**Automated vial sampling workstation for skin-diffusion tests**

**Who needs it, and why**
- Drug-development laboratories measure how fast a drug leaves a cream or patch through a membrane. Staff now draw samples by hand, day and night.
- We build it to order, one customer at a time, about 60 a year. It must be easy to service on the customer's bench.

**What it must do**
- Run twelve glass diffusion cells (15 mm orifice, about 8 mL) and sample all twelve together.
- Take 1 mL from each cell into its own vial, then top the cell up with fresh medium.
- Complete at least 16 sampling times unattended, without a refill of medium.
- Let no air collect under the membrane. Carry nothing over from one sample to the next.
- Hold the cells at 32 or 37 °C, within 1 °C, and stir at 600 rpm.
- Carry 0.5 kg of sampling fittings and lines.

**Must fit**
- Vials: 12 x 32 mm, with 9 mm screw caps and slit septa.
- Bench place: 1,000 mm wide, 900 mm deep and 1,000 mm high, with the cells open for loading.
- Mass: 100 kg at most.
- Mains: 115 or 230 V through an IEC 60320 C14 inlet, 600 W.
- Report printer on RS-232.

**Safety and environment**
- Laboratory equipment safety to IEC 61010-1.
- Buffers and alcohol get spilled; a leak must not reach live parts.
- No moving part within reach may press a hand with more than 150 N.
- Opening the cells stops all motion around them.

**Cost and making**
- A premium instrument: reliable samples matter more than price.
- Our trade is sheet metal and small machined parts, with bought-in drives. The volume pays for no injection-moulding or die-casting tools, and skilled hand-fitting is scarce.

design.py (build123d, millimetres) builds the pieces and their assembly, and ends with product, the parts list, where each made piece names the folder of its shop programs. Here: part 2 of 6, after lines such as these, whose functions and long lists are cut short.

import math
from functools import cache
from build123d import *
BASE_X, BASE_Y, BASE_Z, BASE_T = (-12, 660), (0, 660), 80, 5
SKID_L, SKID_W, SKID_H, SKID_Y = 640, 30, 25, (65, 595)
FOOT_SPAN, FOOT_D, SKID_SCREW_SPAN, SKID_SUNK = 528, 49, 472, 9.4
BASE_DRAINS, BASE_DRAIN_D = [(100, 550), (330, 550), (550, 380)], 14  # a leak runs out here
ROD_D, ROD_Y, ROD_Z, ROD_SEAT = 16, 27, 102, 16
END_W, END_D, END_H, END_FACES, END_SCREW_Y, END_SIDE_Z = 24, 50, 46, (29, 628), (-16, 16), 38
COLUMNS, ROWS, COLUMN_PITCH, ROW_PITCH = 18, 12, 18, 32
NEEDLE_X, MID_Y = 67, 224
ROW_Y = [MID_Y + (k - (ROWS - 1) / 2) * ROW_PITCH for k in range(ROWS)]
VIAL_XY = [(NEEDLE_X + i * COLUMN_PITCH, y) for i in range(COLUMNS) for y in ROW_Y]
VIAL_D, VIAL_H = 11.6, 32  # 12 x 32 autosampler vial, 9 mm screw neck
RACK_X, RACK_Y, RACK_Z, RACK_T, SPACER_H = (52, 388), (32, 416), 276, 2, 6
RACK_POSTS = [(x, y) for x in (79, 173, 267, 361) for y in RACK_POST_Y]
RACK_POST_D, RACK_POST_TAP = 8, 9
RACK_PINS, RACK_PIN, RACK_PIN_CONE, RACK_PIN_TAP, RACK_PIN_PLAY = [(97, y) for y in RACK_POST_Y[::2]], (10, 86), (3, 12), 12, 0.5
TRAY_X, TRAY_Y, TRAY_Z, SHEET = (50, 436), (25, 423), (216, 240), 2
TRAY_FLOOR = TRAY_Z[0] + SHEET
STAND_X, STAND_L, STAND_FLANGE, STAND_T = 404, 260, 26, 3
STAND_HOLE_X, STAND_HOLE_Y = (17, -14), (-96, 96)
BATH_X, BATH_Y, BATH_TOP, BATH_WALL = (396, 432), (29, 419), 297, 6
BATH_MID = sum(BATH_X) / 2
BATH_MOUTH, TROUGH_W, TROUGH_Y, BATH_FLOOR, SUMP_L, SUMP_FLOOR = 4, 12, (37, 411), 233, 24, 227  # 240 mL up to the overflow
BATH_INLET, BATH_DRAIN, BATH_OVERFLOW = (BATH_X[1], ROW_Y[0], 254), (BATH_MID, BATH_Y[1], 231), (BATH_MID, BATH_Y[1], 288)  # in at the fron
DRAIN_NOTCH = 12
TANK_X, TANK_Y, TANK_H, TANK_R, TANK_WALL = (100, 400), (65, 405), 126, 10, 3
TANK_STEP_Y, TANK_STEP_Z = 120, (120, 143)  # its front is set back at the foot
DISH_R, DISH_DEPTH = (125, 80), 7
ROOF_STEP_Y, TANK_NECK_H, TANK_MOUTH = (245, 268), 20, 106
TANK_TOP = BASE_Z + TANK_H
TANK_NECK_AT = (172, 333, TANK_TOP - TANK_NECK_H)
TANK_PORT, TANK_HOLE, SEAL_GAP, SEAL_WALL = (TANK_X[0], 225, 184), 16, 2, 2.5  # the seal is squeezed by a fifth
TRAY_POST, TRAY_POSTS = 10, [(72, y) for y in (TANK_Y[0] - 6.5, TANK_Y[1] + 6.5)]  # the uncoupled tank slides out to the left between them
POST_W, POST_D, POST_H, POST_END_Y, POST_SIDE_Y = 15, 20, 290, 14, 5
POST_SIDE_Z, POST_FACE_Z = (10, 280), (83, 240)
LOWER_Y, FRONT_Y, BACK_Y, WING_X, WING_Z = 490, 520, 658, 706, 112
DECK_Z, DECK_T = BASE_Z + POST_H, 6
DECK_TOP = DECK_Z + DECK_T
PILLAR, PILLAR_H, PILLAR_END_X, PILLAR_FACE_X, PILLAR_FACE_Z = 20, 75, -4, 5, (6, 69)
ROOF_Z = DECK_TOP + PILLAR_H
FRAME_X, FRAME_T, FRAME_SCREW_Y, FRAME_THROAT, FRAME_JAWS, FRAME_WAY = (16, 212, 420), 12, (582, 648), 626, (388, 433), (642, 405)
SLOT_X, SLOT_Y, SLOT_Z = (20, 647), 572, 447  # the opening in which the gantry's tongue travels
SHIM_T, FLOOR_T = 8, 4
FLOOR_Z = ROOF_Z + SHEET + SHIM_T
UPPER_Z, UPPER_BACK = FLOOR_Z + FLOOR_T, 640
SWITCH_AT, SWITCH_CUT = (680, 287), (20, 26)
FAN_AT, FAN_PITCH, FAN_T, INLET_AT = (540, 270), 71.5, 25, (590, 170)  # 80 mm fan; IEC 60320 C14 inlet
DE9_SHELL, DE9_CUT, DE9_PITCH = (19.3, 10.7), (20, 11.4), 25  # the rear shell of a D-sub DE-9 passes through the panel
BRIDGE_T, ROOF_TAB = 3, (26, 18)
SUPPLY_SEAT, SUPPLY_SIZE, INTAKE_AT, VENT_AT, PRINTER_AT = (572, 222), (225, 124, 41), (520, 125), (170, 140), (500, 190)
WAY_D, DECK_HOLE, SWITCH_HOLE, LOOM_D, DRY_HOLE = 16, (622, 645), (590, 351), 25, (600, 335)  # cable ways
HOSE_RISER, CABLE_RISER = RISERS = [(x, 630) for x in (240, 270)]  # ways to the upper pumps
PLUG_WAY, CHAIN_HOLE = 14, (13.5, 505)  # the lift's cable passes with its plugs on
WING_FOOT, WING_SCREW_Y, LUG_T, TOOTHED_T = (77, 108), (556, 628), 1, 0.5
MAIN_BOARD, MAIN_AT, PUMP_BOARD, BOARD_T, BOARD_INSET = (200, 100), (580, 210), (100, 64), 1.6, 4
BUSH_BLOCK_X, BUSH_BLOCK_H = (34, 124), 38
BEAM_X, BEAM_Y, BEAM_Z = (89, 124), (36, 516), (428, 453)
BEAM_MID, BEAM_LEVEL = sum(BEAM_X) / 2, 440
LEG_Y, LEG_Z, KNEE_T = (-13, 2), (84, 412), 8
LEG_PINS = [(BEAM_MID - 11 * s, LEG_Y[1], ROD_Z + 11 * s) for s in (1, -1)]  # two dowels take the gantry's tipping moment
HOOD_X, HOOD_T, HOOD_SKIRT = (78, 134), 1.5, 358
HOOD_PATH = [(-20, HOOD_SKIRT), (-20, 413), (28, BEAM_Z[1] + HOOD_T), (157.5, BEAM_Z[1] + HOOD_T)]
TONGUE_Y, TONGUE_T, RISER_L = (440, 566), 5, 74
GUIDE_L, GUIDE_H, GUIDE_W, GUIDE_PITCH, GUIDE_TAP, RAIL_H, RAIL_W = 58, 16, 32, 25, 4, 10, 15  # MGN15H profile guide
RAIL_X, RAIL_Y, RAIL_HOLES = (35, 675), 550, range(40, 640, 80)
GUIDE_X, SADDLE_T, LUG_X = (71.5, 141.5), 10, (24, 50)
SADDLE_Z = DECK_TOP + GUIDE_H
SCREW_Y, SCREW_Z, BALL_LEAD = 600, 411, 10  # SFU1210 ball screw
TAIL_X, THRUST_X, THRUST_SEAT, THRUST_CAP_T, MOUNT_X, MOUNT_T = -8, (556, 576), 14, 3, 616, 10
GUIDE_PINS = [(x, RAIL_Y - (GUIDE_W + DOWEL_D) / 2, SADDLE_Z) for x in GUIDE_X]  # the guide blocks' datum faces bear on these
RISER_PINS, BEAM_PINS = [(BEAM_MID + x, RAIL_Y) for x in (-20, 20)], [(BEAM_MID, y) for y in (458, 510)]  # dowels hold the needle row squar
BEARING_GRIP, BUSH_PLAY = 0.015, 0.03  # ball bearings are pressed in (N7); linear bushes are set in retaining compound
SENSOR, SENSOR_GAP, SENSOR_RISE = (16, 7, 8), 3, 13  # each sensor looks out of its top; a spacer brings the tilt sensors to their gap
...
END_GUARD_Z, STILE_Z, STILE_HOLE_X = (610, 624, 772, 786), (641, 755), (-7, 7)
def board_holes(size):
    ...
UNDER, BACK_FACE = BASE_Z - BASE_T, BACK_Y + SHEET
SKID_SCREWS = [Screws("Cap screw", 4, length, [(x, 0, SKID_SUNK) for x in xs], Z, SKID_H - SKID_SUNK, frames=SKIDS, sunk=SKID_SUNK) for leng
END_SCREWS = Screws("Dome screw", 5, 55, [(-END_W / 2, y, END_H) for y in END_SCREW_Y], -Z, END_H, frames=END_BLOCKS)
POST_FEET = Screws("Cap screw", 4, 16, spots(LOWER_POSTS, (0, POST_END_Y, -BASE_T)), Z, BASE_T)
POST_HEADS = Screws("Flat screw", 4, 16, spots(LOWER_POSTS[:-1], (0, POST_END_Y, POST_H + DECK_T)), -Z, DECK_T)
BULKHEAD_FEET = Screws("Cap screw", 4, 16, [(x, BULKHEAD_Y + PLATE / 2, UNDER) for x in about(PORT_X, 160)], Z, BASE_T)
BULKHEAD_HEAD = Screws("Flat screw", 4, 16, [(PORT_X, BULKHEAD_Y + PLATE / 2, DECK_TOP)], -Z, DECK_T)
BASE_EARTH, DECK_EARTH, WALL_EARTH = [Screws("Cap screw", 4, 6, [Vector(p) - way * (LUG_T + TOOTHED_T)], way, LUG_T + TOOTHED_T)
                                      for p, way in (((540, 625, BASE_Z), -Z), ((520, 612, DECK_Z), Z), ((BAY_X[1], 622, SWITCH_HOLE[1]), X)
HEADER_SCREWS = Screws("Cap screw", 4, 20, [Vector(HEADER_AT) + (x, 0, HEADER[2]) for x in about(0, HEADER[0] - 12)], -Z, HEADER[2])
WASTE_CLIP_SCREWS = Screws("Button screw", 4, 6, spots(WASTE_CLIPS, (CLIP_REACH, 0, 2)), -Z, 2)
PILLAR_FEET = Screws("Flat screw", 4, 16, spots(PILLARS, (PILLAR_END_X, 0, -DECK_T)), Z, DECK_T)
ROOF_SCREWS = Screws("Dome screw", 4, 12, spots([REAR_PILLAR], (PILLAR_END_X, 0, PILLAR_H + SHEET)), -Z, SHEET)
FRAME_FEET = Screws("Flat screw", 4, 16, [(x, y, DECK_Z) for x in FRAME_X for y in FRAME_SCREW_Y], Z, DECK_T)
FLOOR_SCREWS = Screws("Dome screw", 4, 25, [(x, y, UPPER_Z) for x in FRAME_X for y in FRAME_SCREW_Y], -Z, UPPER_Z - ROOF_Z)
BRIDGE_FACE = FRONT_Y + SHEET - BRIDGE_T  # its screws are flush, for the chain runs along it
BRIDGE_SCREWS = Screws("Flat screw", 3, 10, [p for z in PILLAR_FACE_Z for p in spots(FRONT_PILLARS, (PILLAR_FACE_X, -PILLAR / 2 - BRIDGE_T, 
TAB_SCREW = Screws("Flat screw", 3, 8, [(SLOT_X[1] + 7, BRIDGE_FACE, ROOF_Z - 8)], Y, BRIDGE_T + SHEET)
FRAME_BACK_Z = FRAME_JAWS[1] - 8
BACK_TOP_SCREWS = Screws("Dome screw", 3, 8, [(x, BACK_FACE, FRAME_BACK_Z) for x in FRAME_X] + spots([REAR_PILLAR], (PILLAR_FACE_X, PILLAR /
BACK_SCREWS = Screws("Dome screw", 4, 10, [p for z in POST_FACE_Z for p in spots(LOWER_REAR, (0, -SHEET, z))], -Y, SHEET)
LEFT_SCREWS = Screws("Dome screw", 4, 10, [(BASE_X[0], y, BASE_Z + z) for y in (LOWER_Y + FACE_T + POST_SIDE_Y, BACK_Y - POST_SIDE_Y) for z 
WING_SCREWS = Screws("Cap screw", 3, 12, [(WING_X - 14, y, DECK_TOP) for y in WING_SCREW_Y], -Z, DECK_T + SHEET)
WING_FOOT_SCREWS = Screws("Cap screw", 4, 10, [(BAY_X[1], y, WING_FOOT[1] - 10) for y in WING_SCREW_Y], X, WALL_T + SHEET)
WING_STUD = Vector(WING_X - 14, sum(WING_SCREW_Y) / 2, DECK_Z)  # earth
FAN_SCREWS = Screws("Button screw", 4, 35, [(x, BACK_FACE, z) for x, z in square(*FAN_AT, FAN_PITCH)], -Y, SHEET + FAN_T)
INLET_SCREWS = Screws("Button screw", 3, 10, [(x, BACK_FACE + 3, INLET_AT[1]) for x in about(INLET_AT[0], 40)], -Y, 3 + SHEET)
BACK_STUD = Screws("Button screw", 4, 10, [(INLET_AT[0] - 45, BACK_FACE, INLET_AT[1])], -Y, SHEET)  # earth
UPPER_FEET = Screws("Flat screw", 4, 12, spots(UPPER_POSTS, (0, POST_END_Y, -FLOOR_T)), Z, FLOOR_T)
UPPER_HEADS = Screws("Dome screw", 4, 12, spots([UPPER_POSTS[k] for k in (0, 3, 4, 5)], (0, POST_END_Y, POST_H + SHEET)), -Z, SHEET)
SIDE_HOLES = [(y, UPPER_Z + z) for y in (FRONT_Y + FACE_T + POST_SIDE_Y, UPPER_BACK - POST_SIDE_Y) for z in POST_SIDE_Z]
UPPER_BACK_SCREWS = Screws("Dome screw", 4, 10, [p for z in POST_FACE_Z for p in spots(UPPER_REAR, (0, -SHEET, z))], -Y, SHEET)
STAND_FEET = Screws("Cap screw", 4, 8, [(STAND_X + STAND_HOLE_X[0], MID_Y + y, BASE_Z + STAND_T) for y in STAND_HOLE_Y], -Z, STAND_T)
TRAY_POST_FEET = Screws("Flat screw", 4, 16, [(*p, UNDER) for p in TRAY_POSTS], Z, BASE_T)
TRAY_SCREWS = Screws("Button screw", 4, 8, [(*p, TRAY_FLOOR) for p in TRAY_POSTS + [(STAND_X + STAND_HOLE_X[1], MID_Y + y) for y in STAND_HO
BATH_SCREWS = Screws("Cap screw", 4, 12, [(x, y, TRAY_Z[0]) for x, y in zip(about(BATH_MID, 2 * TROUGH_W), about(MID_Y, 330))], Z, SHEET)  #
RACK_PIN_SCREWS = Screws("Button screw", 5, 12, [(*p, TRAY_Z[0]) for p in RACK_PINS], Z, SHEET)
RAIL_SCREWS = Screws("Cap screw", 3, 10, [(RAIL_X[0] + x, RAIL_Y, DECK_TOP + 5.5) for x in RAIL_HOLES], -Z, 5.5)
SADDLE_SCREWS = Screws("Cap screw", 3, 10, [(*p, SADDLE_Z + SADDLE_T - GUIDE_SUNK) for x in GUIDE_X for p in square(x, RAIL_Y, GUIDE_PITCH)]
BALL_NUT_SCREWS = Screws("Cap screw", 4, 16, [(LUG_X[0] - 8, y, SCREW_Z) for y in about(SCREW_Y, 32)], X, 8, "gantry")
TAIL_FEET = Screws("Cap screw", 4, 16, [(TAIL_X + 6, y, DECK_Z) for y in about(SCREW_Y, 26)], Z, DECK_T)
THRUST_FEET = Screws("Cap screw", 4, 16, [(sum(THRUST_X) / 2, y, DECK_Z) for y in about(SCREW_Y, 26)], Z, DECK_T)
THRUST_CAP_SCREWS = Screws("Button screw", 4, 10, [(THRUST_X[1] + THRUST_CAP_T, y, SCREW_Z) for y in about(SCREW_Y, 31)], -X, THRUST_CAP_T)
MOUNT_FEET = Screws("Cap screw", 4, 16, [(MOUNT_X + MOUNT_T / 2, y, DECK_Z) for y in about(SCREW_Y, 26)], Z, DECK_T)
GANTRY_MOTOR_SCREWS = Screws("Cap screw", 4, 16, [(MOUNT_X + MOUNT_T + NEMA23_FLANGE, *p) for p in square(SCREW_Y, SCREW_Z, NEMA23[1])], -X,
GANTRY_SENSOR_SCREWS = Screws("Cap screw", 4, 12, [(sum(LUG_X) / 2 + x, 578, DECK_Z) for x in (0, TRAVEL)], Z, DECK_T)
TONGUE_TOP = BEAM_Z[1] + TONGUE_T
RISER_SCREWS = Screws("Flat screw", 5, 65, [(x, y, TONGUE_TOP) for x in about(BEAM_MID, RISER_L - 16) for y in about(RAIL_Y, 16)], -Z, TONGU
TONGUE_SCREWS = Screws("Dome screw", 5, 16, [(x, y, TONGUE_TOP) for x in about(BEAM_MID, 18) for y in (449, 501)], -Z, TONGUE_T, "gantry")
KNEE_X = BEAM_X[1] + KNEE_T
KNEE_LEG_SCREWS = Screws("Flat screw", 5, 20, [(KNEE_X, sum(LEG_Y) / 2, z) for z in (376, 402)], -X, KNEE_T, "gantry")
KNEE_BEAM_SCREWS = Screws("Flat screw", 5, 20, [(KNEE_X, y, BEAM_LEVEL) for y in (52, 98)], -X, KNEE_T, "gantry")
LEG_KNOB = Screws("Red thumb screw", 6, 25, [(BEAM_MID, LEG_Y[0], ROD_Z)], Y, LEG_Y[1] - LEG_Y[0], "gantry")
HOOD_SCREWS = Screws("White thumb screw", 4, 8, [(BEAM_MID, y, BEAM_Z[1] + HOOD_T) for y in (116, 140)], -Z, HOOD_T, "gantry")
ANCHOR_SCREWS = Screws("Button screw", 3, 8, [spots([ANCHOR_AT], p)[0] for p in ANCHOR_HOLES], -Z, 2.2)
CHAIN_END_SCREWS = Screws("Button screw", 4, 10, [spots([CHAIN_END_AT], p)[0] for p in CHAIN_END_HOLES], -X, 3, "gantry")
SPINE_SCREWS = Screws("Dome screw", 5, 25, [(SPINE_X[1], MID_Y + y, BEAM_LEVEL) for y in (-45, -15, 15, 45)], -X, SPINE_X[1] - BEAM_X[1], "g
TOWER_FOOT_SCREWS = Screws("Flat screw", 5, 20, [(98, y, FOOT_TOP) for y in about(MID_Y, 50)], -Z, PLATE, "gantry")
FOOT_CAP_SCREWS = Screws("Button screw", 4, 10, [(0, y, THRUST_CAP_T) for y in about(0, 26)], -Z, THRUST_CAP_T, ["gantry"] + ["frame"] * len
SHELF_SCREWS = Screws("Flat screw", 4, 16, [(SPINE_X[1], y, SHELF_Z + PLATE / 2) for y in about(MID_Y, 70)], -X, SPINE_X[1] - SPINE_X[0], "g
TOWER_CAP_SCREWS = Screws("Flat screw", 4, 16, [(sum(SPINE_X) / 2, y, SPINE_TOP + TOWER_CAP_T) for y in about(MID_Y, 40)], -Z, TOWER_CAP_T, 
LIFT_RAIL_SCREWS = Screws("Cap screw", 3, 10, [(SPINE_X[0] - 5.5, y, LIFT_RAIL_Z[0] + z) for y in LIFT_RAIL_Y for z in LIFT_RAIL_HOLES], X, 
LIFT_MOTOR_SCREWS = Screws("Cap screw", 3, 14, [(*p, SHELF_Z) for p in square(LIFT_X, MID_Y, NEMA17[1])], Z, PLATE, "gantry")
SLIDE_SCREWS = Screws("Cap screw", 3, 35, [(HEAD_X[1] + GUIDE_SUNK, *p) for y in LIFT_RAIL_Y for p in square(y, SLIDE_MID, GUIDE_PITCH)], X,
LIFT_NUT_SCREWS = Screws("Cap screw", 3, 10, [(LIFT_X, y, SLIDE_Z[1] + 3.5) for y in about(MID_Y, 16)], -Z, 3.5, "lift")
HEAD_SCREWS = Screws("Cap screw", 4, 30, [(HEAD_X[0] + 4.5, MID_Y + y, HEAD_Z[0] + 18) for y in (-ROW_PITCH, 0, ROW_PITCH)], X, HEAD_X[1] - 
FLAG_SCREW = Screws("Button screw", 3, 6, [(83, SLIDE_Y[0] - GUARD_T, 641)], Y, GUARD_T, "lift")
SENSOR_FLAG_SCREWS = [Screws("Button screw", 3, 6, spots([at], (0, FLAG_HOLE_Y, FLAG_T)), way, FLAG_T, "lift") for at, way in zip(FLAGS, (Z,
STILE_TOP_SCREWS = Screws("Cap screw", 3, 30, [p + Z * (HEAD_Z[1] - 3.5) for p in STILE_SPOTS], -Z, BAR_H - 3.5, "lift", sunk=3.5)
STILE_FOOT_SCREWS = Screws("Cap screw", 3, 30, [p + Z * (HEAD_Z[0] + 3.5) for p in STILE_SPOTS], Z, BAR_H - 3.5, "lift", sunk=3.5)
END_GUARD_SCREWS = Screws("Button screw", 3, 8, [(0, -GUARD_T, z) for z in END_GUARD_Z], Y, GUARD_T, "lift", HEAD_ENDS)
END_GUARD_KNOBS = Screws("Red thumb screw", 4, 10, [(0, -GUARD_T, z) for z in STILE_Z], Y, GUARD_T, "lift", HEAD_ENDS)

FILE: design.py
SIDE_GUARD_SCREWS = Screws("White thumb screw", 4, 8, [p for y in GUARD_HOLE_Y for z in GUARD_Z for p in spots(SIDE_GUARDS, (GUARD_T, y, z))], -X, GUARD_T, "lift")
LONG_GUARD_SCREWS = Screws("White thumb screw", 4, 8, [(HEAD_X[0] - GUARD_T, y, z) for y in about(MID_Y, 8 * ROW_PITCH) for z in GUARD_Z], X, GUARD_T, "lift")
COMB_SCREWS = Screws("Cap screw", 4, 35, [(COMB_X[0] + 6, MID_Y + y * ROW_PITCH, BEAM_Z[0] + 8) for y in (-5, -2, 2, 5)], X, COMB_X[1] - COMB_X[0] - 6, "gantry", sunk=6)
CATCH_SCREWS = Screws("Set screw", 4, 12, [(NEEDLE_X + CATCH_D / 2 + 12, y, CATCH_Z + CATCH_H / 2) for y in HANGER_Y], -X, 0, "gantry")
COLLARS = [Pos(NEEDLE_X, y, z) for z in (COLLAR_Z, HEAD_Z[0] + BAR_H) for y in HANGER_Y]
COLLAR_SCREWS = Screws("Set screw", 4, 6, spots(COLLARS, (-COLLAR_D / 2, 0, COLLAR_H / 2)), X, 0, "stripper")
LIFT_SENSOR_SCREWS = Screws("White thumb screw", 4, 8, [(LIFT_SENSOR_X, TOWER_Y[0], z) for z in (SLIDE_Z[1] + 10, FOOT_TOP + 4)], Y, TOWER_T, "gantry")
TOWER_FRONT_SCREW = Screws("White thumb screw", 4, 8, [(94, TOWER_Y[0], SHELF_Z + PLATE / 2)], Y, TOWER_T, "gantry")
TOWER_REAR_SCREW = Screws("White thumb screw", 4, 8, [(94, TOWER_Y[1], SHELF_Z + PLATE / 2)], -Y, TOWER_T, "gantry")
CLIP_SCREWS = Screws("Dome screw", 4, 10, spots(CLIPS, (CLIP_REACH, 0, 2)), -X, 2 + TOWER_T, "gantry")
BEAM_CLIP_SCREWS = Screws("Button screw", 4, 8, spots(BEAM_CLIPS, (CLIP_REACH, 0, 2)), Z, 2, "gantry")

# ---------------------------------------------------------------- screws of each pump
FACE_SCREWS = Screws("Flat screw", 4, 16, [(x, 0, z) for x in (-PUMP_EDGE, PUMP_EDGE) for z in POST_FACE_Z], Y, FACE_T, frames=PUMPS)
LOW_SHELF_SCREWS = Screws("Flat screw", 4, 16, [(x, 0, SHELF_LOW + PLATE / 2) for x in (-43, -21.5, 21.5, 43)], Y, FACE_T, frames=PUMPS)
HIGH_SHELF_SCREWS = Screws("Flat screw", 4, 16, [(x, 0, SHELF_HIGH + PLATE / 2) for x in (-21.5, 21.5)], Y, FACE_T, frames=PUMPS)
PUMP_RAIL_SCREWS = Screws("Cap screw", 3, 8, [(x, FACE_T + 3.5, PUMP_RAIL_Z[0] + z) for x in PUMP_RAIL_X for z in PUMP_RAIL_HOLES], -Y, 3.5, frames=PUMPS)
CARRIAGE_SCREWS = Screws("Cap screw", 3, 14, [(u, CARRIAGE_Y[1], v) for x in PUMP_RAIL_X for u, v in square(x, CARRIAGE_MID, PUMP_GUIDE_PITCH)], -Y, CARRIAGE_Y[1] - WING_FRONT, PLUNGERS, PUMPS)
PUMP_MOTOR_SCREWS = Screws("Cap screw", 3, 14, [(*p, SHELF_HIGH + PLATE + WASHER_T) for p in square(0, MOTOR_Y, NEMA17[1])], -Z, PLATE + WASHER_T, frames=PUMPS)
FEED_SCREWS = Screws("Cap screw", 3, 16, [(x, FACE_T + FEED_D, FEED_Z) for x in (-FEED_SCREW_X, FEED_SCREW_X)], -Y, FEED_D, frames=PUMPS)
PUMP_NUT_SCREWS = Screws("Cap screw", 3, 12, [(0, y, CARRIAGE_Z[1] + PUMP_NUT_FLANGE[1]) for y in about(DRIVE_Y, PUMP_NUT_PITCH)], -Z, PUMP_NUT_FLANGE[1], PLUNGERS, PUMPS)
BIG_PULLEY_SCREW = Screws("Set screw", 3, 5, [(7, DRIVE_Y, PULLEY_Z + 3)], -X, 0, [f"{p} screw" for p in PLUNGERS], PUMPS)
SMALL_PULLEY_SCREW = Screws("Set screw", 3, 5, [(7, MOTOR_Y, PULLEY_Z + 3)], -X, 0, [f"{p} rotor" for p in PLUNGERS], PUMPS)
CROSSBAR_SCREWS = Screws("Flat screw", 4, 25, [(x, -18, sum(CROSSBAR_Z) / 2) for x in (-21.5, 21.5)], Y, 16, PLUNGERS, PUMPS)
PLUNGER_SCREWS = Screws("Cap screw", 3, 16, [(x, SYRINGE_Y, CROSSBAR_Z[1]) for x in SYRINGE_X], -Z, CROSSBAR_Z[1] - CROSSBAR_Z[0], PLUNGERS, PUMPS)
MANIFOLD_SCREWS = Screws("Cap screw", 2.5, 30, [(s * x, -MANIFOLD_D - WASHER_T, z) for s in (-1, 1) for x, z in ((77, OUTLET_Z), (70, VALVE_SCREW[1]), (80.5, VALVE_SCREW[1]))], Y, MANIFOLD_D + WASHER_T, frames=PUMPS)  # 0.16 N m: 320 N, 15 MPa under the washer
VALVE_SCREWS = Screws("Cap screw", 2.5, 30, [(x + s * VALVE_SCREW[0], -MANIFOLD_D, VALVE_SCREW[1]) for x in SYRINGE_X for s in (-1, 1)], Y, MANIFOLD_D, frames=PUMPS)
SHIELD_SCREWS = Screws("Button screw", 3, 25, [(x, -SHIELD_GAP - SHIELD_T, z) for x in (-65, 65) for z in (153, 281)], Y, SHIELD_GAP + SHIELD_T, frames=PUMPS)
COVER_SCREWS = [Screws(style, 4, 8, [(x, -GUARD_T, z) for x in (-PUMP_EDGE, PUMP_EDGE) for z in COVER_SCREW_Z], Y, GUARD_T, frames=pair)
                for style, pair in (("Button screw", PUMPS[:2]), ("White thumb screw", PUMPS[2:]))]  # the strong medium pumps open only with a key
PUMP_SENSOR_SCREW = Screws("Flat screw", 4, 12, [(PUMP_SENSOR_X, 0, CARRIAGE_Z[0] + 9)], Y, FACE_T, frames=PUMPS)
BACKING_SCREWS = Screws("Cap screw", 3, 12, [(x, FACE_T, sum(BACKING_Z) / 2) for x in about(0, SHIELD_W - 24)], -Y, FACE_T, frames=PUMPS[2:])
PUMP_BOARD_SCREWS = Screws("Cap screw", 3, 14, [spots([PUMP_BOARD_AT], p)[0] for p in board_holes(PUMP_BOARD)], Z, BOARD_T + SPACER_H, frames=PUMPS)

# ---------------------------------------------------------------- screws of the cell unit
YOKE_Y, CHEEK_FACE = BAY_Y + YOKE_T / 2, BLOCK_L / 2 + CHEEK_T
FASCIA_SCREWS = Screws("Dome screw", 4, 12, [(PORT_X + (k - 1.5) * 48, BAY_Y - WALL_T, 201) for k in range(4)], Y, WALL_T)
LEFT_WALL_SCREWS = Screws("Flat screw", 4, 12, [(BAY_X[0] - WALL_T, y, z) for y in (YOKE_Y, BULKHEAD_Y + PLATE / 2) for z in (160, 300)], X, WALL_T)
REAR_POST_SCREWS = [Screws("Flat screw", 4, 12, [(x, BACK_Y - POST_SIDE_Y, BASE_Z + z) for z in POST_SIDE_Z], -X, WALL_T) for x in (BAY_X[0], BAY_X[1] + WALL_T)]
RIGHT_WALL_SCREWS = Screws("Flat screw", 4, 12, [(BAY_X[1] + WALL_T, YOKE_Y, z) for z in (150, 190)], -X, WALL_T)
RIGHT_WALL_DOMES = Screws("Dome screw", 4, 10, [(BAY_X[1] + WALL_T, y, z) for y, z in ((ROD_Y, BASE_Z + END_SIDE_Z), (BULKHEAD_Y + PLATE / 2, 116), (BULKHEAD_Y + PLATE / 2, 360))], -X, WALL_T)
TILT_MOTOR_SCREWS = Screws("Cap screw", 4, 16, [(u, BULKHEAD_Y, v) for x in PIVOT_X for u, v in square(x, PIVOT_Z, 32)], Y, PLATE)
TILT_SENSOR_SCREWS = Screws("Cap screw", 4, 30, [(x, BULKHEAD_Y + PLATE, PIVOT_Z - 30) for x in about(PORT_X, 2 * PIVOT_OFF + 64)], -Y, PLATE + SENSOR_RISE)
WASH_EAR = 21
WASH_SCREWS = Screws("Button screw", 3, 10, [p for x in (-WASH_EAR, WASH_EAR) for p in spots(WASH_PUMPS, (x, -2, 0))], Y, 2 + SHEET)
REED_SCREWS = Screws("Button screw", 3, 10, [spots([REED_AT], (*p, REED[2]))[0] for p in REED_HOLES], -X, REED[2])
CHEEK_SCREWS = [Screws("Button screw", 4, 16, [(x, -s * CHEEK_FACE, z) for x, z in CHEEK_HOLES], Y * s, CHEEK_T, TILTS, CRADLES) for s in (1, -1)]
CHEEK_SET_SCREWS = Screws("Set screw", 4, 8, [(0, MID_Y + CHEEK_FACE - CHEEK_T / 2, 12.5)], -Z, 0, TILTS, [Pos(x, 0, PIVOT_Z) for x in PIVOT_X])
STIRRER_SCREWS = Screws("Cap screw", 2.5, 20, [(s * STIRRER_SCREW, y + s * STIRRER_SCREW, BLOCK_Z[0] - STIRRER_GAP - 12) for y in CELL_Y for s in (-1, 1)], Z, STIRRER_GAP + 12, TILTS, CRADLES)
CLAMP_SCREWS = Screws("Black thumb screw", 4, 20, [(CLAMP_X, y, CLAMP_TOP) for y in CELL_Y], -Z, CLAMP_TOP - BLOCK_Z[1], TILTS, CRADLES)
HEATER_Z = BLOCK_WEB + HEATER_GROOVE - HEATER_W / 2
HEATER_SCREWS = Screws("Set screw", 4, 8, [(BLOCK_BACK, y + ROW_PITCH, HEATER_Z) for y in CELL_Y[::2]], X, 0, TILTS, CRADLES)
CUT_OUT_AT = facing((BLOCK_BACK, sum(CELL_Y) / len(CELL_Y), BLOCK_Z[1] - 12), -X, Y)  # at the block's warmest place
CUT_OUT_SCREWS = Screws("Button screw", 3, 6, [spots([CUT_OUT_AT], (x, 0, 1))[0] for x in (-12, 12)], X, 1, TILTS, CRADLES)
HINGE_HOLE_Y, LEAF_Z = (-11, 11), (-13, 14)
SILL_SCREWS = Screws("Button screw", 4, 12, [p for y in HINGE_HOLE_Y for p in spots(HINGES, (-5, y, LEAF_Z[0]))], -X, HINGE_X - 5 - BAY_X[1] - WALL_T)
LID_SCREWS = Screws("Button screw", 4, 16, [p for y in HINGE_HOLE_Y for p in spots(HINGES, (-3, y, LEAF_Z[1]))], -X, HINGE_X - 3 - LID_X[1] + LID_T, "lid")


# ================================================================ base and cabinet
def make_base_plate():
    with BuildPart() as p:
        slab(Z, (UNDER, BASE_Z), rect(BASE_X, BASE_Y, 2))
        for s in (*SKID_SCREWS, END_SCREWS):
            holes(s.d, BASE_T, [q for entry in s.entries for q in spots(s.frames, entry)], s.way)
        holes(BASE_DRAIN_D, BASE_T, [(*q, UNDER) for q in BASE_DRAINS], Z)
        passes(POST_FEET, BULKHEAD_FEET, TRAY_POST_FEET)
        tapped(BASE_EARTH, HEADER_SCREWS, STAND_FEET, WASTE_CLIP_SCREWS, through=BASE_T)
    return p.part


def make_skid():
    with BuildPart() as p:
        slab(Y, about(0, SKID_W), [(SKID_H - SKID_L / 2, 0), (SKID_L / 2 - SKID_H, 0), (SKID_L / 2, SKID_H), (-SKID_L / 2, SKID_H)])
        holes(10, SKID_H, [(x, 0, 0) for x in about(0, FOOT_SPAN)], Z)  # M10 for the feet
        passes(*SKID_SCREWS)
    return p.part


def make_rod_end_block():
    with BuildPart() as p:
        slab(Z, (0, END_H), rect((-END_W, 0), about(0, END_D), 1.5))
        seats(ROD_D, ROD_SEAT, [(0, 0, ROD_Z - BASE_Z)], -X)
        passes(END_SCREWS)
        threads(4, 8, [(-END_W, 0, END_SIDE_Z)], X)
    return p.part


def make_post():
    with BuildPart() as p:
        block(about(0, POST_W), (0, POST_D), (0, POST_H))
        threads(4, 13, [(0, POST_END_Y, 0)], Z)
        threads(4, 13, [(0, POST_END_Y, POST_H)], -Z)
        holes(4, POST_W, [(-POST_W / 2, POST_SIDE_Y, z) for z in POST_SIDE_Z], X)
        holes(4, POST_D, [(0, 0, z) for z in POST_FACE_Z], Y)
    return p.part


def make_pillar():
    with BuildPart() as p:
        block(about(0, PILLAR), about(0, PILLAR), (0, PILLAR_H))
        threads(4, 12, [(PILLAR_END_X, 0, 0)], Z)
        threads(4, 12, [(PILLAR_END_X, 0, PILLAR_H)], -Z)
        holes(3, PILLAR, [(PILLAR_FACE_X, -PILLAR / 2, z) for z in PILLAR_FACE_Z], Y)
    return p.part


def make_bridge_frame():
    span, (foot, arm) = about(0, FRAME_T), FRAME_JAWS
    with BuildPart() as p:
        slab(X, span, [(SLOT_Y, DECK_TOP), (BACK_Y, DECK_TOP), (BACK_Y, ROOF_Z), (SLOT_Y, ROOF_Z), (SLOT_Y, arm, 2), (FRAME_THROAT, arm, 4), (FRAME_THROAT, foot, 4), (SLOT_Y, foot, 2)])
        holes(PLUG_WAY, FRAME_T, [(span[0], *FRAME_WAY)], X)  # passes the gantry sensor's lead
        holes(4, foot - DECK_TOP, [(0, FRAME_SCREW_Y[0], DECK_TOP)], Z)
        threads(4, 12, [(0, FRAME_SCREW_Y[1], DECK_TOP)], Z)
        threads(4, 13, [(0, y, ROOF_Z) for y in FRAME_SCREW_Y], -Z)
        threads(3, 8, [(0, BACK_Y, FRAME_BACK_Z)], -Y)
    return p.part


def make_deck():
    inner, step = WING_X - SHEET, FRONT_Y + SHEET + 0.5
    with BuildPart() as p:
        slab(Z, (DECK_Z, DECK_TOP), [(LEFT_X, LOWER_Y), (BAY_X[0], LOWER_Y), (BAY_X[0], BULKHEAD_Y - 2), (BAY_X[1], BULKHEAD_Y - 2), (BAY_X[1], step), (inner, step), (inner, BACK_Y), (LEFT_X, BACK_Y)])
        passes(POST_HEADS, BULKHEAD_HEAD, PILLAR_FEET, FRAME_FEET, WING_SCREWS, TAIL_FEET, THRUST_FEET, MOUNT_FEET, GANTRY_SENSOR_SCREWS)
        tapped(RAIL_SCREWS, ANCHOR_SCREWS, DECK_EARTH, through=DECK_T)
        holes(WAY_D, DECK_T, [(*q, DECK_Z) for q in (*RISERS, DECK_HOLE)], Z)
        holes(PLUG_WAY, DECK_T, [(*CHAIN_HOLE, DECK_Z)], Z)
    return p.part


def make_left_panel():
    with BuildPart() as p:
        slab(X, (BASE_X[0], LEFT_X), [(LOWER_Y, BASE_Z), (BACK_Y, BASE_Z), (BACK_Y, ROOF_Z), (FRONT_Y + SHEET, ROOF_Z), (FRONT_Y + SHEET, DECK_TOP), (LOWER_Y, DECK_TOP)])
        passes(LEFT_SCREWS)
    return p.part


def make_wing():
    """The cabinet's overhang on the right: side, sloping floor, a flange at top and foot, and the front that takes the mains switch."""
    bend, toe, front, wall = 2 * SHEET, (BASE_X[1] + 2, BASE_Z + 1), (FRONT_Y, FRONT_Y + SHEET), BAY_X[1] + WALL_T
    left, waist = wall + 0.5, (WING_Z + 6, DECK_Z - 6)
    with BuildPart() as p:
        fold(Y, (FRONT_Y + bend + 2, BACK_Y), [(wall, WING_FOOT[1]), (wall, WING_FOOT[0]), (WING_X, WING_Z), (WING_X, DECK_Z), (WING_X - 22, DECK_Z)], SHEET)
        fold(Z, waist, [(left, FRONT_Y), (WING_X, FRONT_Y), (WING_X, FRONT_Y + 20)], SHEET)
        slab(Y, front, [(left, toe[1]), toe, (WING_X - bend - 2, WING_Z - bend), (WING_X - bend - 2, DECK_TOP - 0.5), (left, DECK_TOP - 0.5)])
        slab(Y, front, rect(about(SWITCH_AT[0], SWITCH_CUT[0]), about(SWITCH_AT[1], SWITCH_CUT[1])), CUT)
        passes(WING_SCREWS)
        holes(CLINCH[4][0], SHEET, WING_FOOT_SCREWS.entries, -X)
        holes(4, SHEET, [WING_STUD], -Z)
    return p.part


def make_bridge_panel():
    top = ROOF_Z + SHEET
    with BuildPart() as p:
        slab(Y, (BRIDGE_FACE, FRONT_Y + SHEET), [(BASE_X[0], DECK_TOP), (WING_X, DECK_TOP), (WING_X, top, 3), (SLOT_X[1], top), (SLOT_X[1], SLOT_Z), (SLOT_X[0], SLOT_Z), (SLOT_X[0], top), (BASE_X[0], top)])
        passes(BRIDGE_SCREWS, TAB_SCREW)
    return p.part

def make_bridge_cover():
    top, front, tab = ROOF_Z + SHEET, FRONT_Y + SHEET, (SLOT_X[1], SLOT_X[1] + ROOF_TAB[0])
    with BuildPart() as p:
        fold(Y, (front, BACK_Y), [(WING_X, DECK_Z + 0.5), (WING_X, top), (BASE_X[0], top)], SHEET)
        slab(Z, (ROOF_Z, top), rect(SLOT_X, (FRONT_Y - 10, SLOT_Y), 2), CUT)
        block((tab[0], tab[1] + SHEET), (front, front + 3 * SHEET), (ROOF_Z, top), CUT)
        fold(X, tab, [(front + 3 * SHEET, top), (front, top), (front, top - ROOF_TAB[1])], SHEET)
        holes(CLINCH[3][0], SHEET, TAB_SCREW.entries, -Y)
        passes(ROOF_SCREWS, FLOOR_SCREWS)
        holes(CLEARANCE[4], SHEET, PEDESTAL_FEET, Z)
        holes(CLINCH[4][0], SHEET, PEDESTAL_FEET[2:3], Z)
        holes(WAY_D, SHEET, [(*q, ROOF_Z) for q in (*RISERS, SCREEN_AT)], Z)
    return p.part


def make_back_panel():
    span, top = (BACK_Y, BACK_FACE), ROOF_Z + SHEET
    with BuildPart() as p:
        slab(Y, span, [(BASE_X[0], BASE_Z), (BASE_X[1], BASE_Z), (WING_X, WING_Z), (WING_X, top, 3), (BASE_X[0], top)])
        grille(span, *FAN_AT, 8, 8, 60)
        grille(span, *INTAKE_AT, 12, 8, 44)
        grille(span, *VENT_AT, 16, 10, 50)
        slab(Y, span, rect(about(PRINTER_AT[0], DE9_CUT[0]), about(PRINTER_AT[1], DE9_CUT[1]), 1), CUT)
        slab(Y, span, rect(about(PRINTER_AT[0], DE9_PITCH + 3.2), about(PRINTER_AT[1], 3.2), 1.5), CUT)  # its screws' slots open into the window
        slab(Y, span, rect(about(INLET_AT[0], 29), about(INLET_AT[1], 33), 2), CUT)
        passes(BACK_SCREWS, BACK_TOP_SCREWS, FAN_SCREWS, INLET_SCREWS, BACK_STUD)
    return p.part


def make_floor_shim():
    with BuildPart() as p:
        slab(Z, (FLOOR_Z - SHIM_T, FLOOR_Z), rect((BASE_X[0], RIGHT_X + SHEET), (SLOT_Y, BACK_Y), 2))
        passes(FLOOR_SCREWS)
        holes(WAY_D, SHIM_T, [(*q, FLOOR_Z) for q in RISERS], -Z)
    return p.part


def make_upper_floor():
    with BuildPart() as p:
        slab(Z, (FLOOR_Z, UPPER_Z), rect((BASE_X[0], RIGHT_X + SHEET), (FRONT_Y, BACK_Y), 1))
        passes(FLOOR_SCREWS, UPPER_FEET)
        holes(WAY_D, FLOOR_T, [(*q, FLOOR_Z) for q in RISERS], Z)
    return p.part


def make_upper_roof():
    with BuildPart() as p:
        slab(Z, (UPPER_Z + POST_H, UPPER_Z + POST_H + SHEET), rect((BASE_X[0], RIGHT_X + SHEET), (FRONT_Y, UPPER_BACK + SHEET), 1))
        passes(UPPER_HEADS)
    return p.part


def make_upper_side():
    with BuildPart() as p:
        slab(X, (0, SHEET), rect((0, UPPER_BACK + SHEET - FRONT_Y), (0, POST_H)))
        holes(CLEARANCE[4], SHEET, [(0, y - FRONT_Y, z - UPPER_Z) for y, z in SIDE_HOLES], X)
    return p.part


def make_upper_back():
    span = (UPPER_BACK, UPPER_BACK + SHEET)
    with BuildPart() as p:
        slab(Y, span, rect((LEFT_X, RIGHT_X), (UPPER_Z, UPPER_Z + POST_H)))
        for x in PUMP_X:
            grille(span, x, UPPER_Z + 210, 8, 10, 50)
        passes(UPPER_BACK_SCREWS)
    return p.part


# ================================================================ tray, rack, bath and tank
def pan(x, y, z, t):
    """A floor at z[0] with four flanges up to z[1], and relieved corners."""
    inset = 2 * t + 0.5
    fold(Y, (y[0] + inset, y[1] - inset), [(x[0], z[1]), (x[0], z[0]), (x[1], z[0]), (x[1], z[1])], t)
    fold(X, (x[0] + inset, x[1] - inset), [(y[0], z[1]), (y[0], z[0]), (y[1], z[0]), (y[1], z[1])], t)
    for wall in ((y[0], y[0] + t), (y[1] - t, y[1])):
        block(x, wall, (z[0] + inset + t, z[1]))
    for wall in ((x[0], x[0] + t), (x[1] - t, x[1])):
        block(wall, (y[0] + t + 0.5, y[1] - t - 0.5), (z[0] + inset + t, z[1]))


def make_tray():
    with BuildPart() as p:
        pan(TRAY_X, TRAY_Y, TRAY_Z, SHEET)
        slab(Y, (TRAY_Y[1] - SHEET, TRAY_Y[1]), rect(about(BATH_MID, DRAIN_NOTCH), (BATH_DRAIN[2] - DRAIN_NOTCH / 2, BATH_TOP), 4), CUT)  # passes the bath's drain
        passes(TRAY_SCREWS, BATH_SCREWS, RACK_PIN_SCREWS)
    return p.part


def make_tray_post():
    high = TRAY_Z[0] - BASE_Z
    with BuildPart() as p:
        block(about(0, TRAY_POST), about(0, TRAY_POST), (0, high))
        threads(4, 13, [(0, 0, 0)], Z)
        threads(4, 13, [(0, 0, high)], -Z)
    return p.part


def make_tray_stand():
    high = TRAY_Z[0] - BASE_Z - STAND_T
    with BuildPart() as p:
        fold(Y, about(0, STAND_L), [(STAND_T - STAND_FLANGE, high), (0, high), (0, 0), (STAND_FLANGE, 0)], STAND_T)
        holes(CLEARANCE[4], STAND_T, [(STAND_HOLE_X[0], y, 0) for y in STAND_HOLE_Y], Z)
        holes(CLINCH[4][0], STAND_T, [(STAND_HOLE_X[1], y, high) for y in STAND_HOLE_Y], Z)
    return p.part


def rack_plate(vial_hole, pin_play):
    with BuildPart() as p:
        with BuildSketch():
            with Locations((sum(RACK_X) / 2, MID_Y)):
                RectangleRounded(RACK_X[1] - RACK_X[0], RACK_Y[1] - RACK_Y[0], 8)
            with Locations(*RACK_POSTS):
                Circle(CLEARANCE[3] / 2, mode=CUT)
            with Locations(*RACK_PINS):
                Circle((RACK_PIN[0] + pin_play) / 2, mode=CUT)
            if vial_hole:
                with Locations(*VIAL_XY):
                    Circle(vial_hole / 2, mode=CUT)
        extrude(amount=RACK_T)
    return p.part


def make_rack_floor():
    return rack_plate(0, RACK_PIN_PLAY)


def make_rack_grid():
    return rack_plate(VIAL_D + 0.6, 3 * RACK_PIN_PLAY)


def make_rack_post():
    high = RACK_Z - TRAY_FLOOR
    with BuildPart() as p:
        pins(RACK_POST_D, high, [(0, 0, 0)], Z)
        chamfer(p.edges().filter_by(GeomType.CIRCLE), 0.4)
        threads(3, RACK_POST_TAP, [(0, 0, high)], -Z)
    return p.part


RACK_PIN_PROFILE = [(RACK_PIN_CONE[0] / 2, RACK_PIN[1]), (RACK_PIN[0] / 2, RACK_PIN[1] - RACK_PIN_CONE[1]), (RACK_PIN[0] / 2, 0)]


def make_rack_pin():
    with BuildPart() as p:
        turned([(0, RACK_PIN[1]), *RACK_PIN_PROFILE, (0, 0)])
        threads(RACK_PIN_SCREWS.d, RACK_PIN_TAP, [(0, 0, 0)], Z)
    return p.part


TROUGH_ENDS = [(BATH_MID, y) for y in (TROUGH_Y[0] + TROUGH_W / 2, TROUGH_Y[1] - SUMP_L + TROUGH_W / 2, TROUGH_Y[1] - TROUGH_W / 2)]  # front, sump and rear


def make_wash_bath():
    front, sump, rear = TROUGH_ENDS
    with BuildPart() as p:
        block(BATH_X, BATH_Y, (TRAY_FLOOR, BATH_TOP))
        slab(Z, (BATH_TOP - BATH_MOUTH, BATH_TOP), rect((BATH_X[0] + BATH_WALL, BATH_X[1] - BATH_WALL), (BATH_Y[0] + BATH_WALL, BATH_Y[1] - BATH_WALL), 8.5), CUT)
        slot((BATH_FLOOR, BATH_TOP), front, rear, TROUGH_W)
        slot((SUMP_FLOOR, BATH_TOP), sump, rear, TROUGH_W)
        holes(PORT_D, BATH_Y[1] - rear[1], [BATH_DRAIN, BATH_OVERFLOW], -Y)
        holes(PORT_D, BATH_X[1] - BATH_MID, [BATH_INLET], -X)
        tapped(BATH_SCREWS)
    return p.part


def tank_body(wall=0):
    (front, back), shoulder = TANK_Y, TANK_NECK_AT[2]
    with BuildPart() as p:
        with BuildSketch(Plane.YZ.offset(TANK_X[0] + wall)) as side:
            Polygon((TANK_STEP_Y, BASE_Z), (back, BASE_Z), (back, shoulder), (ROOF_STEP_Y[1], shoulder), (ROOF_STEP_Y[0], TANK_TOP), (front, TANK_TOP),
                    (front, TANK_STEP_Z[1]), (TANK_STEP_Y, TANK_STEP_Z[0]), align=None)
            fillet(side.vertices(), TANK_R + 2)
            if wall:
                offset(amount=-wall)
        extrude(amount=TANK_X[1] - TANK_X[0] - 2 * wall)
        fillet(p.faces().filter_by(Axis.X).edges(), TANK_R - wall)
        turned([(0, 0), (DISH_R[0], 0), (DISH_R[1], DISH_DEPTH), (0, DISH_DEPTH)], Pos(sum(TANK_X) / 2, (TANK_STEP_Y + back) / 2, BASE_Z + wall), CUT)  # the floor is dished
    return p.part


def make_tank():
    with BuildPart() as p:
        add(tank_body())
        add(tank_body(TANK_WALL), mode=CUT)
        holes(TANK_HOLE, TANK_WALL, [TANK_PORT], X)
        holes(TANK_MOUTH, TANK_WALL, [TANK_NECK_AT], -Z)
    return p.part


# ================================================================ gantry
def make_bush_block():
    with BuildPart() as p:
        slab(X, BUSH_BLOCK_X, rect(about(ROD_Y, END_D), about(ROD_Z, BUSH_BLOCK_H), 1.5))
        seats(28 + BUSH_PLAY, BUSH_BLOCK_X[1] - BUSH_BLOCK_X[0], [(BUSH_BLOCK_X[1], ROD_Y, ROD_Z)], -X)  # two LM16UU
        sinks(29 + BUSH_PLAY, [(BUSH_BLOCK_X[0], ROD_Y, ROD_Z)], X, 0.6)
        tapped(LEG_KNOB, through=14)
        dowel_seats(LEG_PINS, Y)
    return p.part


def make_leg():
    with BuildPart() as p:
        block(BEAM_X, LEG_Y, LEG_Z)
        passes(LEG_KNOB)
        tapped(KNEE_LEG_SCREWS)
        dowel_seats(LEG_PINS, -Y)
    return p.part


def make_knee_plate():
    with BuildPart() as p:
        slab(X, (BEAM_X[1], KNEE_X), [(LEG_Y[0] - 2, 364, 3), (12, 364, 3), (12, 417, 4), (40, 430, 4), (110, 430, 3), (110, 450, 3), (30, 450, 4), (LEG_Y[0] - 2, 411, 4)])
        passes(KNEE_LEG_SCREWS, KNEE_BEAM_SCREWS)
    return p.part


def make_beam():
    with BuildPart() as p:
        block(BEAM_X, BEAM_Y, BEAM_Z)
        tapped(KNEE_BEAM_SCREWS, SPINE_SCREWS, CHAIN_END_SCREWS, COMB_SCREWS, HOOD_SCREWS, TOWER_FOOT_SCREWS, TONGUE_SCREWS, BEAM_CLIP_SCREWS)
        dowel_seats([(*q, BEAM_Z[1]) for q in BEAM_PINS], -Z)
        holes(NUT_WAY, BEAM_Z[1] - BEAM_Z[0], [(LIFT_X, MID_Y, BEAM_Z[0])], Z)  # a socket reaches the lift screw's nut
    return p.part


def make_knee_hood():
    (front, skirt), brow, (nose, top), (back, _) = HOOD_PATH
    bend, eave = 2 * HOOD_T, top - 2 * HOOD_T
    chin = [(front, skirt), (14, skirt), (14, 415)]
    crown = [(back, eave), (nose - 3.5, eave), brow]
    with BuildPart() as p:
        fold(X, (HOOD_X[0] + HOOD_T + 0.5, HOOD_X[1] - HOOD_T - 0.5), [(nose + 3, top), *HOOD_PATH[2::-1]], HOOD_T)
        block((HOOD_X[0] + bend + 1, HOOD_X[1] - bend - 1), (nose + 2, back), (top - HOOD_T, top))
        fold(Y, (nose + 5, back), [(HOOD_X[1], eave - 3), (HOOD_X[1], top), (HOOD_X[0], top), (HOOD_X[0], eave - 3)], HOOD_T)
        slab(X, (HOOD_X[1] - HOOD_T, HOOD_X[1]), [*chin, (41, BEAM_Z[0]), (back, BEAM_Z[0]), *crown])
        slab(X, (HOOD_X[0], HOOD_X[0] + HOOD_T), [*chin, (34, 425), (34, COMB_Z[1] + 1), (back, COMB_Z[1] + 1), *crown])
        passes(HOOD_SCREWS)
    return p.part


def make_tongue():
    with BuildPart() as p:
        (left, right), (front, back), neck = about(BEAM_MID, RISER_L), TONGUE_Y, RAIL_Y - GUIDE_W / 2
        slab(Z, (BEAM_Z[1], TONGUE_TOP), [(BEAM_X[0], front, 2), (BEAM_X[1], front, 2), (BEAM_X[1], neck, 8), (right, neck, 2), (right, back, 2), (left, back, 2), (left, neck, 2), (BEAM_X[0], neck, 8)])
        passes(TONGUE_SCREWS, RISER_SCREWS)
        dowel_seats([(*q, BEAM_Z[1]) for q in BEAM_PINS + RISER_PINS], Z, TONGUE_T)
    return p.part


def make_riser():
    with BuildPart() as p:
        block(about(BEAM_MID, RISER_L), about(RAIL_Y, GUIDE_W), (SADDLE_Z + SADDLE_T, BEAM_Z[1]))
        passes(RISER_SCREWS)
        dowel_seats([(*q, SADDLE_Z + SADDLE_T) for q in RISER_PINS], Z)
        dowel_seats([(*q, BEAM_Z[1]) for q in RISER_PINS], -Z)
    return p.part


def make_saddle():
    front, rear, back, end = RAIL_Y - GUIDE_W / 2 - 7, RAIL_Y + GUIDE_W / 2 + 2, SCREW_Y + 22, GUIDE_X[1] + 22
    with BuildPart() as p:
        slab(Z, (SADDLE_Z, SADDLE_Z + SADDLE_T), [(LUG_X[0], front, 2), (end, front, 2), (end, rear, 2), (LUG_X[1], rear, 8.5), (LUG_X[1], back, 2), (LUG_X[0], back, 2)])
        slab(Z, (SADDLE_Z, SCREW_Z + 18), rect(LUG_X, (SCREW_Y - 22, back), 2))
        seats(24, LUG_X[1] - LUG_X[0], [(LUG_X[0], SCREW_Y, SCREW_Z)], X)
        passes(SADDLE_SCREWS)
        tapped(RISER_SCREWS, through=SADDLE_T)
        tapped(BALL_NUT_SCREWS)
        dowel_seats(GUIDE_PINS, Z, SADDLE_T)
        dowel_seats([(*q, SADDLE_Z + SADDLE_T) for q in RISER_PINS], -Z, SADDLE_T)
    return p.part


def screw_bracket(x, width, top, feet):
    slab(X, x, [(SCREW_Y - width / 2, DECK_TOP), (SCREW_Y + width / 2, DECK_TOP), (SCREW_Y + width / 2, SCREW_Z + top, 4), (SCREW_Y - width / 2, SCREW_Z + top, 4)])
    tapped(feet)


def make_tail_bracket():
    with BuildPart() as p:
        screw_bracket((TAIL_X, TAIL_X + 12), 40, 18, TAIL_FEET)
        seats(22 - BEARING_GRIP, 7, [(TAIL_X + 12, SCREW_Y, SCREW_Z)], -X)  # 608
        holes(17, 12, [(TAIL_X, SCREW_Y, SCREW_Z)], X)
    return p.part


def make_thrust_bracket():
    with BuildPart() as p:
        screw_bracket(THRUST_X, 58, ROOF_Z - SCREW_Z, THRUST_FEET)
        threads(4, 10, PEDESTAL_FEET[:2], -Z)
        seats(22 - BEARING_GRIP, THRUST_SEAT, [(THRUST_X[1], SCREW_Y, SCREW_Z)], -X)  # a pair of 608
        holes(17, THRUST_X[1] - THRUST_X[0], [(THRUST_X[0], SCREW_Y, SCREW_Z)], X)
        tapped(THRUST_CAP_SCREWS)
    return p.part


def make_thrust_cap():
    with BuildPart() as p:
        slab(X, (THRUST_X[1], THRUST_X[1] + THRUST_CAP_T), rect(about(SCREW_Y, 42), about(SCREW_Z, 30), 3))
        holes(19, THRUST_CAP_T, [(THRUST_X[1], SCREW_Y, SCREW_Z)], X)
        passes(THRUST_CAP_SCREWS)
    return p.part


def make_motor_bracket():
    with BuildPart() as p:
        screw_bracket((MOUNT_X, MOUNT_X + MOUNT_T), 60, 30, MOUNT_FEET)
        seats(NEMA23[2], MOUNT_T, [(MOUNT_X + MOUNT_T, SCREW_Y, SCREW_Z)], -X)  # NEMA 23
        tapped(GANTRY_MOTOR_SCREWS, through=MOUNT_T)
    return p.part


# ================================================================ tower and needle head
def make_spine():
    with BuildPart() as p:
        slab(X, SPINE_X, rect(SPINE_Y, (BEAM_Z[0], SPINE_TOP), 1))
        passes(SPINE_SCREWS, SHELF_SCREWS)
        tapped(LIFT_RAIL_SCREWS, CLIP_SCREWS, through=SPINE_X[1] - SPINE_X[0])
        tapped(TOWER_CAP_SCREWS)
    return p.part


def make_spine_shim():
    with BuildPart() as p:
        slab(X, (BEAM_X[1], SPINE_X[0]), rect(SPINE_Y, BEAM_Z, 1))
        passes(SPINE_SCREWS)
    return p.part


def make_tower_foot():
    with BuildPart() as p:
        slab(Z, (BEAM_Z[1], FOOT_TOP), rect((BEAM_X[0], SPINE_X[0]), SPINE_Y, 2))
        seats(16 - BEARING_GRIP, 5, [(LIFT_X, MID_Y, FOOT_TOP)], -Z)  # 625
        holes(NUT_WAY, PLATE, [(LIFT_X, MID_Y, FOOT_TOP)], -Z)
        passes(TOWER_FOOT_SCREWS)
        holes(FOOT_CAP_SCREWS.d, PLATE, [LIFT_FOOT + q for q in FOOT_CAP_SCREWS.entries], -Z)
    return p.part


def make_foot_cap():
    with BuildPart() as p:
        slab(Z, (0, THRUST_CAP_T), rect(about(0, 24), about(0, 38), 3))
        holes(NUT_WAY, THRUST_CAP_T, [(0, 0, 0)], Z)
        passes(FOOT_CAP_SCREWS)
    return p.part


def make_motor_shelf():
    with BuildPart() as p:
        slab(Z, (SHELF_Z, SHELF_Z + PLATE), rect((LIFT_X - NEMA17[0] / 2, SPINE_X[0]), (TOWER_Y[0] + TOWER_T, TOWER_Y[1] - TOWER_T), 2))
        seats(NEMA17[2], PLATE, [(LIFT_X, MID_Y, SHELF_Z + PLATE)], -Z)  # NEMA 17
        holes(PLUG_WAY, PLATE, [(*TOWER_WAY, SHELF_Z)], Z)  # cable way
        passes(LIFT_MOTOR_SCREWS)
        tapped(SHELF_SCREWS, TOWER_FRONT_SCREW, TOWER_REAR_SCREW)
    return p.part


def make_tower_cap():
    with BuildPart() as p:
        slab(Z, (SPINE_TOP, SPINE_TOP + TOWER_CAP_T), rect((TOWER_X[0] - 4, TOWER_X[1] + 1), TOWER_Y, 3))
        passes(TOWER_CAP_SCREWS)
    return p.part


def make_tower_cover():
    with BuildPart() as p:
        fold(Z, (BEAM_Z[1] + 0.5, SPINE_TOP), [(TOWER_X[0], TOWER_Y[0]), (TOWER_X[1], TOWER_Y[0]), (TOWER_X[1], TOWER_Y[1]), (TOWER_X[0], TOWER_Y[1])], TOWER_T, 2)
        passes(LIFT_SENSOR_SCREWS, TOWER_FRONT_SCREW, TOWER_REAR_SCREW, CLIP_SCREWS)
        holes(PLUG_WAY, TOWER_T, [TOWER_EXIT], -Y)  # cable way
    return p.part


def make_lift_slide():
    with BuildPart() as p:
        slab(Z, SLIDE_Z, rect((HEAD_X[1], SLIDE_BACK), SLIDE_Y, 1))
        holes(10 + NUT_FLOAT, SLIDE_Z[1] - SLIDE_Z[0], [(LIFT_X, MID_Y, SLIDE_Z[1])], -Z)
        passes(SLIDE_SCREWS)
        tapped(LIFT_NUT_SCREWS, HEAD_SCREWS, FLAG_SCREW, *SENSOR_FLAG_SCREWS)
    return p.part


def make_sensor_flag():
    """Stands before a limit sensor at one end of the lift's stroke."""
    with BuildPart() as p:
        fold(X, about(0, FLAG[0]), [(0, FLAG[2]), (0, 0), (FLAG[1], 0)], FLAG_T)
        holes(CLEARANCE[3], FLAG_T, [(0, FLAG_HOLE_Y, 0)], Z)
    return p.part


def make_home_flag():
    with BuildPart() as p:
        slab(Y, (SLIDE_Y[0] - GUARD_T, SLIDE_Y[0]), rect((73, 87.5), (631, 658), 1))
        passes(FLAG_SCREW)
    return p.part


def head_bar(z):
    block(HEAD_X, HEAD_Y, z)
    for at, way in zip(HEAD_ENDS, (Y, -Y)):
        threads(3, 6, [spots([at], (0, 0, h))[0] for h in END_GUARD_Z if z[0] < h < z[1]], way)
    tapped(SIDE_GUARD_SCREWS, LONG_GUARD_SCREWS)


def make_needle_bar():
    with BuildPart() as p:
        head_bar((HEAD_Z[1] - BAR_H, HEAD_Z[1]))
        threads(PORT_D, PORT_TAP, [(NEEDLE_X, y, HEAD_Z[1]) for y in ROW_Y], -Z)
        holes(NEEDLE_WAY, BAR_H, [(NEEDLE_X, y, HEAD_Z[1]) for y in ROW_Y], -Z)
        passes(STILE_TOP_SCREWS)
    return p.part


def make_carrier_bar():
    with BuildPart() as p:
        head_bar((HEAD_Z[0], HEAD_Z[0] + BAR_H))
        holes(NEEDLE_WAY, BAR_H, [(NEEDLE_X, y, HEAD_Z[0]) for y in ROW_Y], Z)
        holes(HANGER_WAY, BAR_H, [(NEEDLE_X, y, HEAD_Z[0]) for y in HANGER_Y], Z)
        passes(STILE_FOOT_SCREWS, HEAD_SCREWS)
    return p.part


def make_head_stile():
    low, high = HEAD_Z[0] + BAR_H, HEAD_Z[1] - BAR_H
    with BuildPart() as p:
        block(about(0, HEAD_X[1] - HEAD_X[0]), (0, STILE_T), (low, high))
        threads(3, 10, [(x, STILE_T / 2, low) for x in STILE_HOLE_X], Z)
        threads(3, 10, [(x, STILE_T / 2, high) for x in STILE_HOLE_X], -Z)
        tapped(END_GUARD_KNOBS, through=STILE_T)
    return p.part


def make_end_guard():
    with BuildPart() as p:
        slab(Y, (-GUARD_T, 0), rect(about(0, HEAD_X[1] - HEAD_X[0] + 2 * GUARD_T), (HEAD_Z[0] - 0.5, HEAD_Z[1] + 0.5), 1))
        passes(END_GUARD_SCREWS, END_GUARD_KNOBS)
    return p.part

def make_side_guard():
    with BuildPart() as p:
        slab(X, (0, GUARD_T), rect(about(0, GUARD_L), HEAD_Z, 1))
        holes(CLEARANCE[4], GUARD_T, [(0, y, z) for y in GUARD_HOLE_Y for z in GUARD_Z], X)
    return p.part
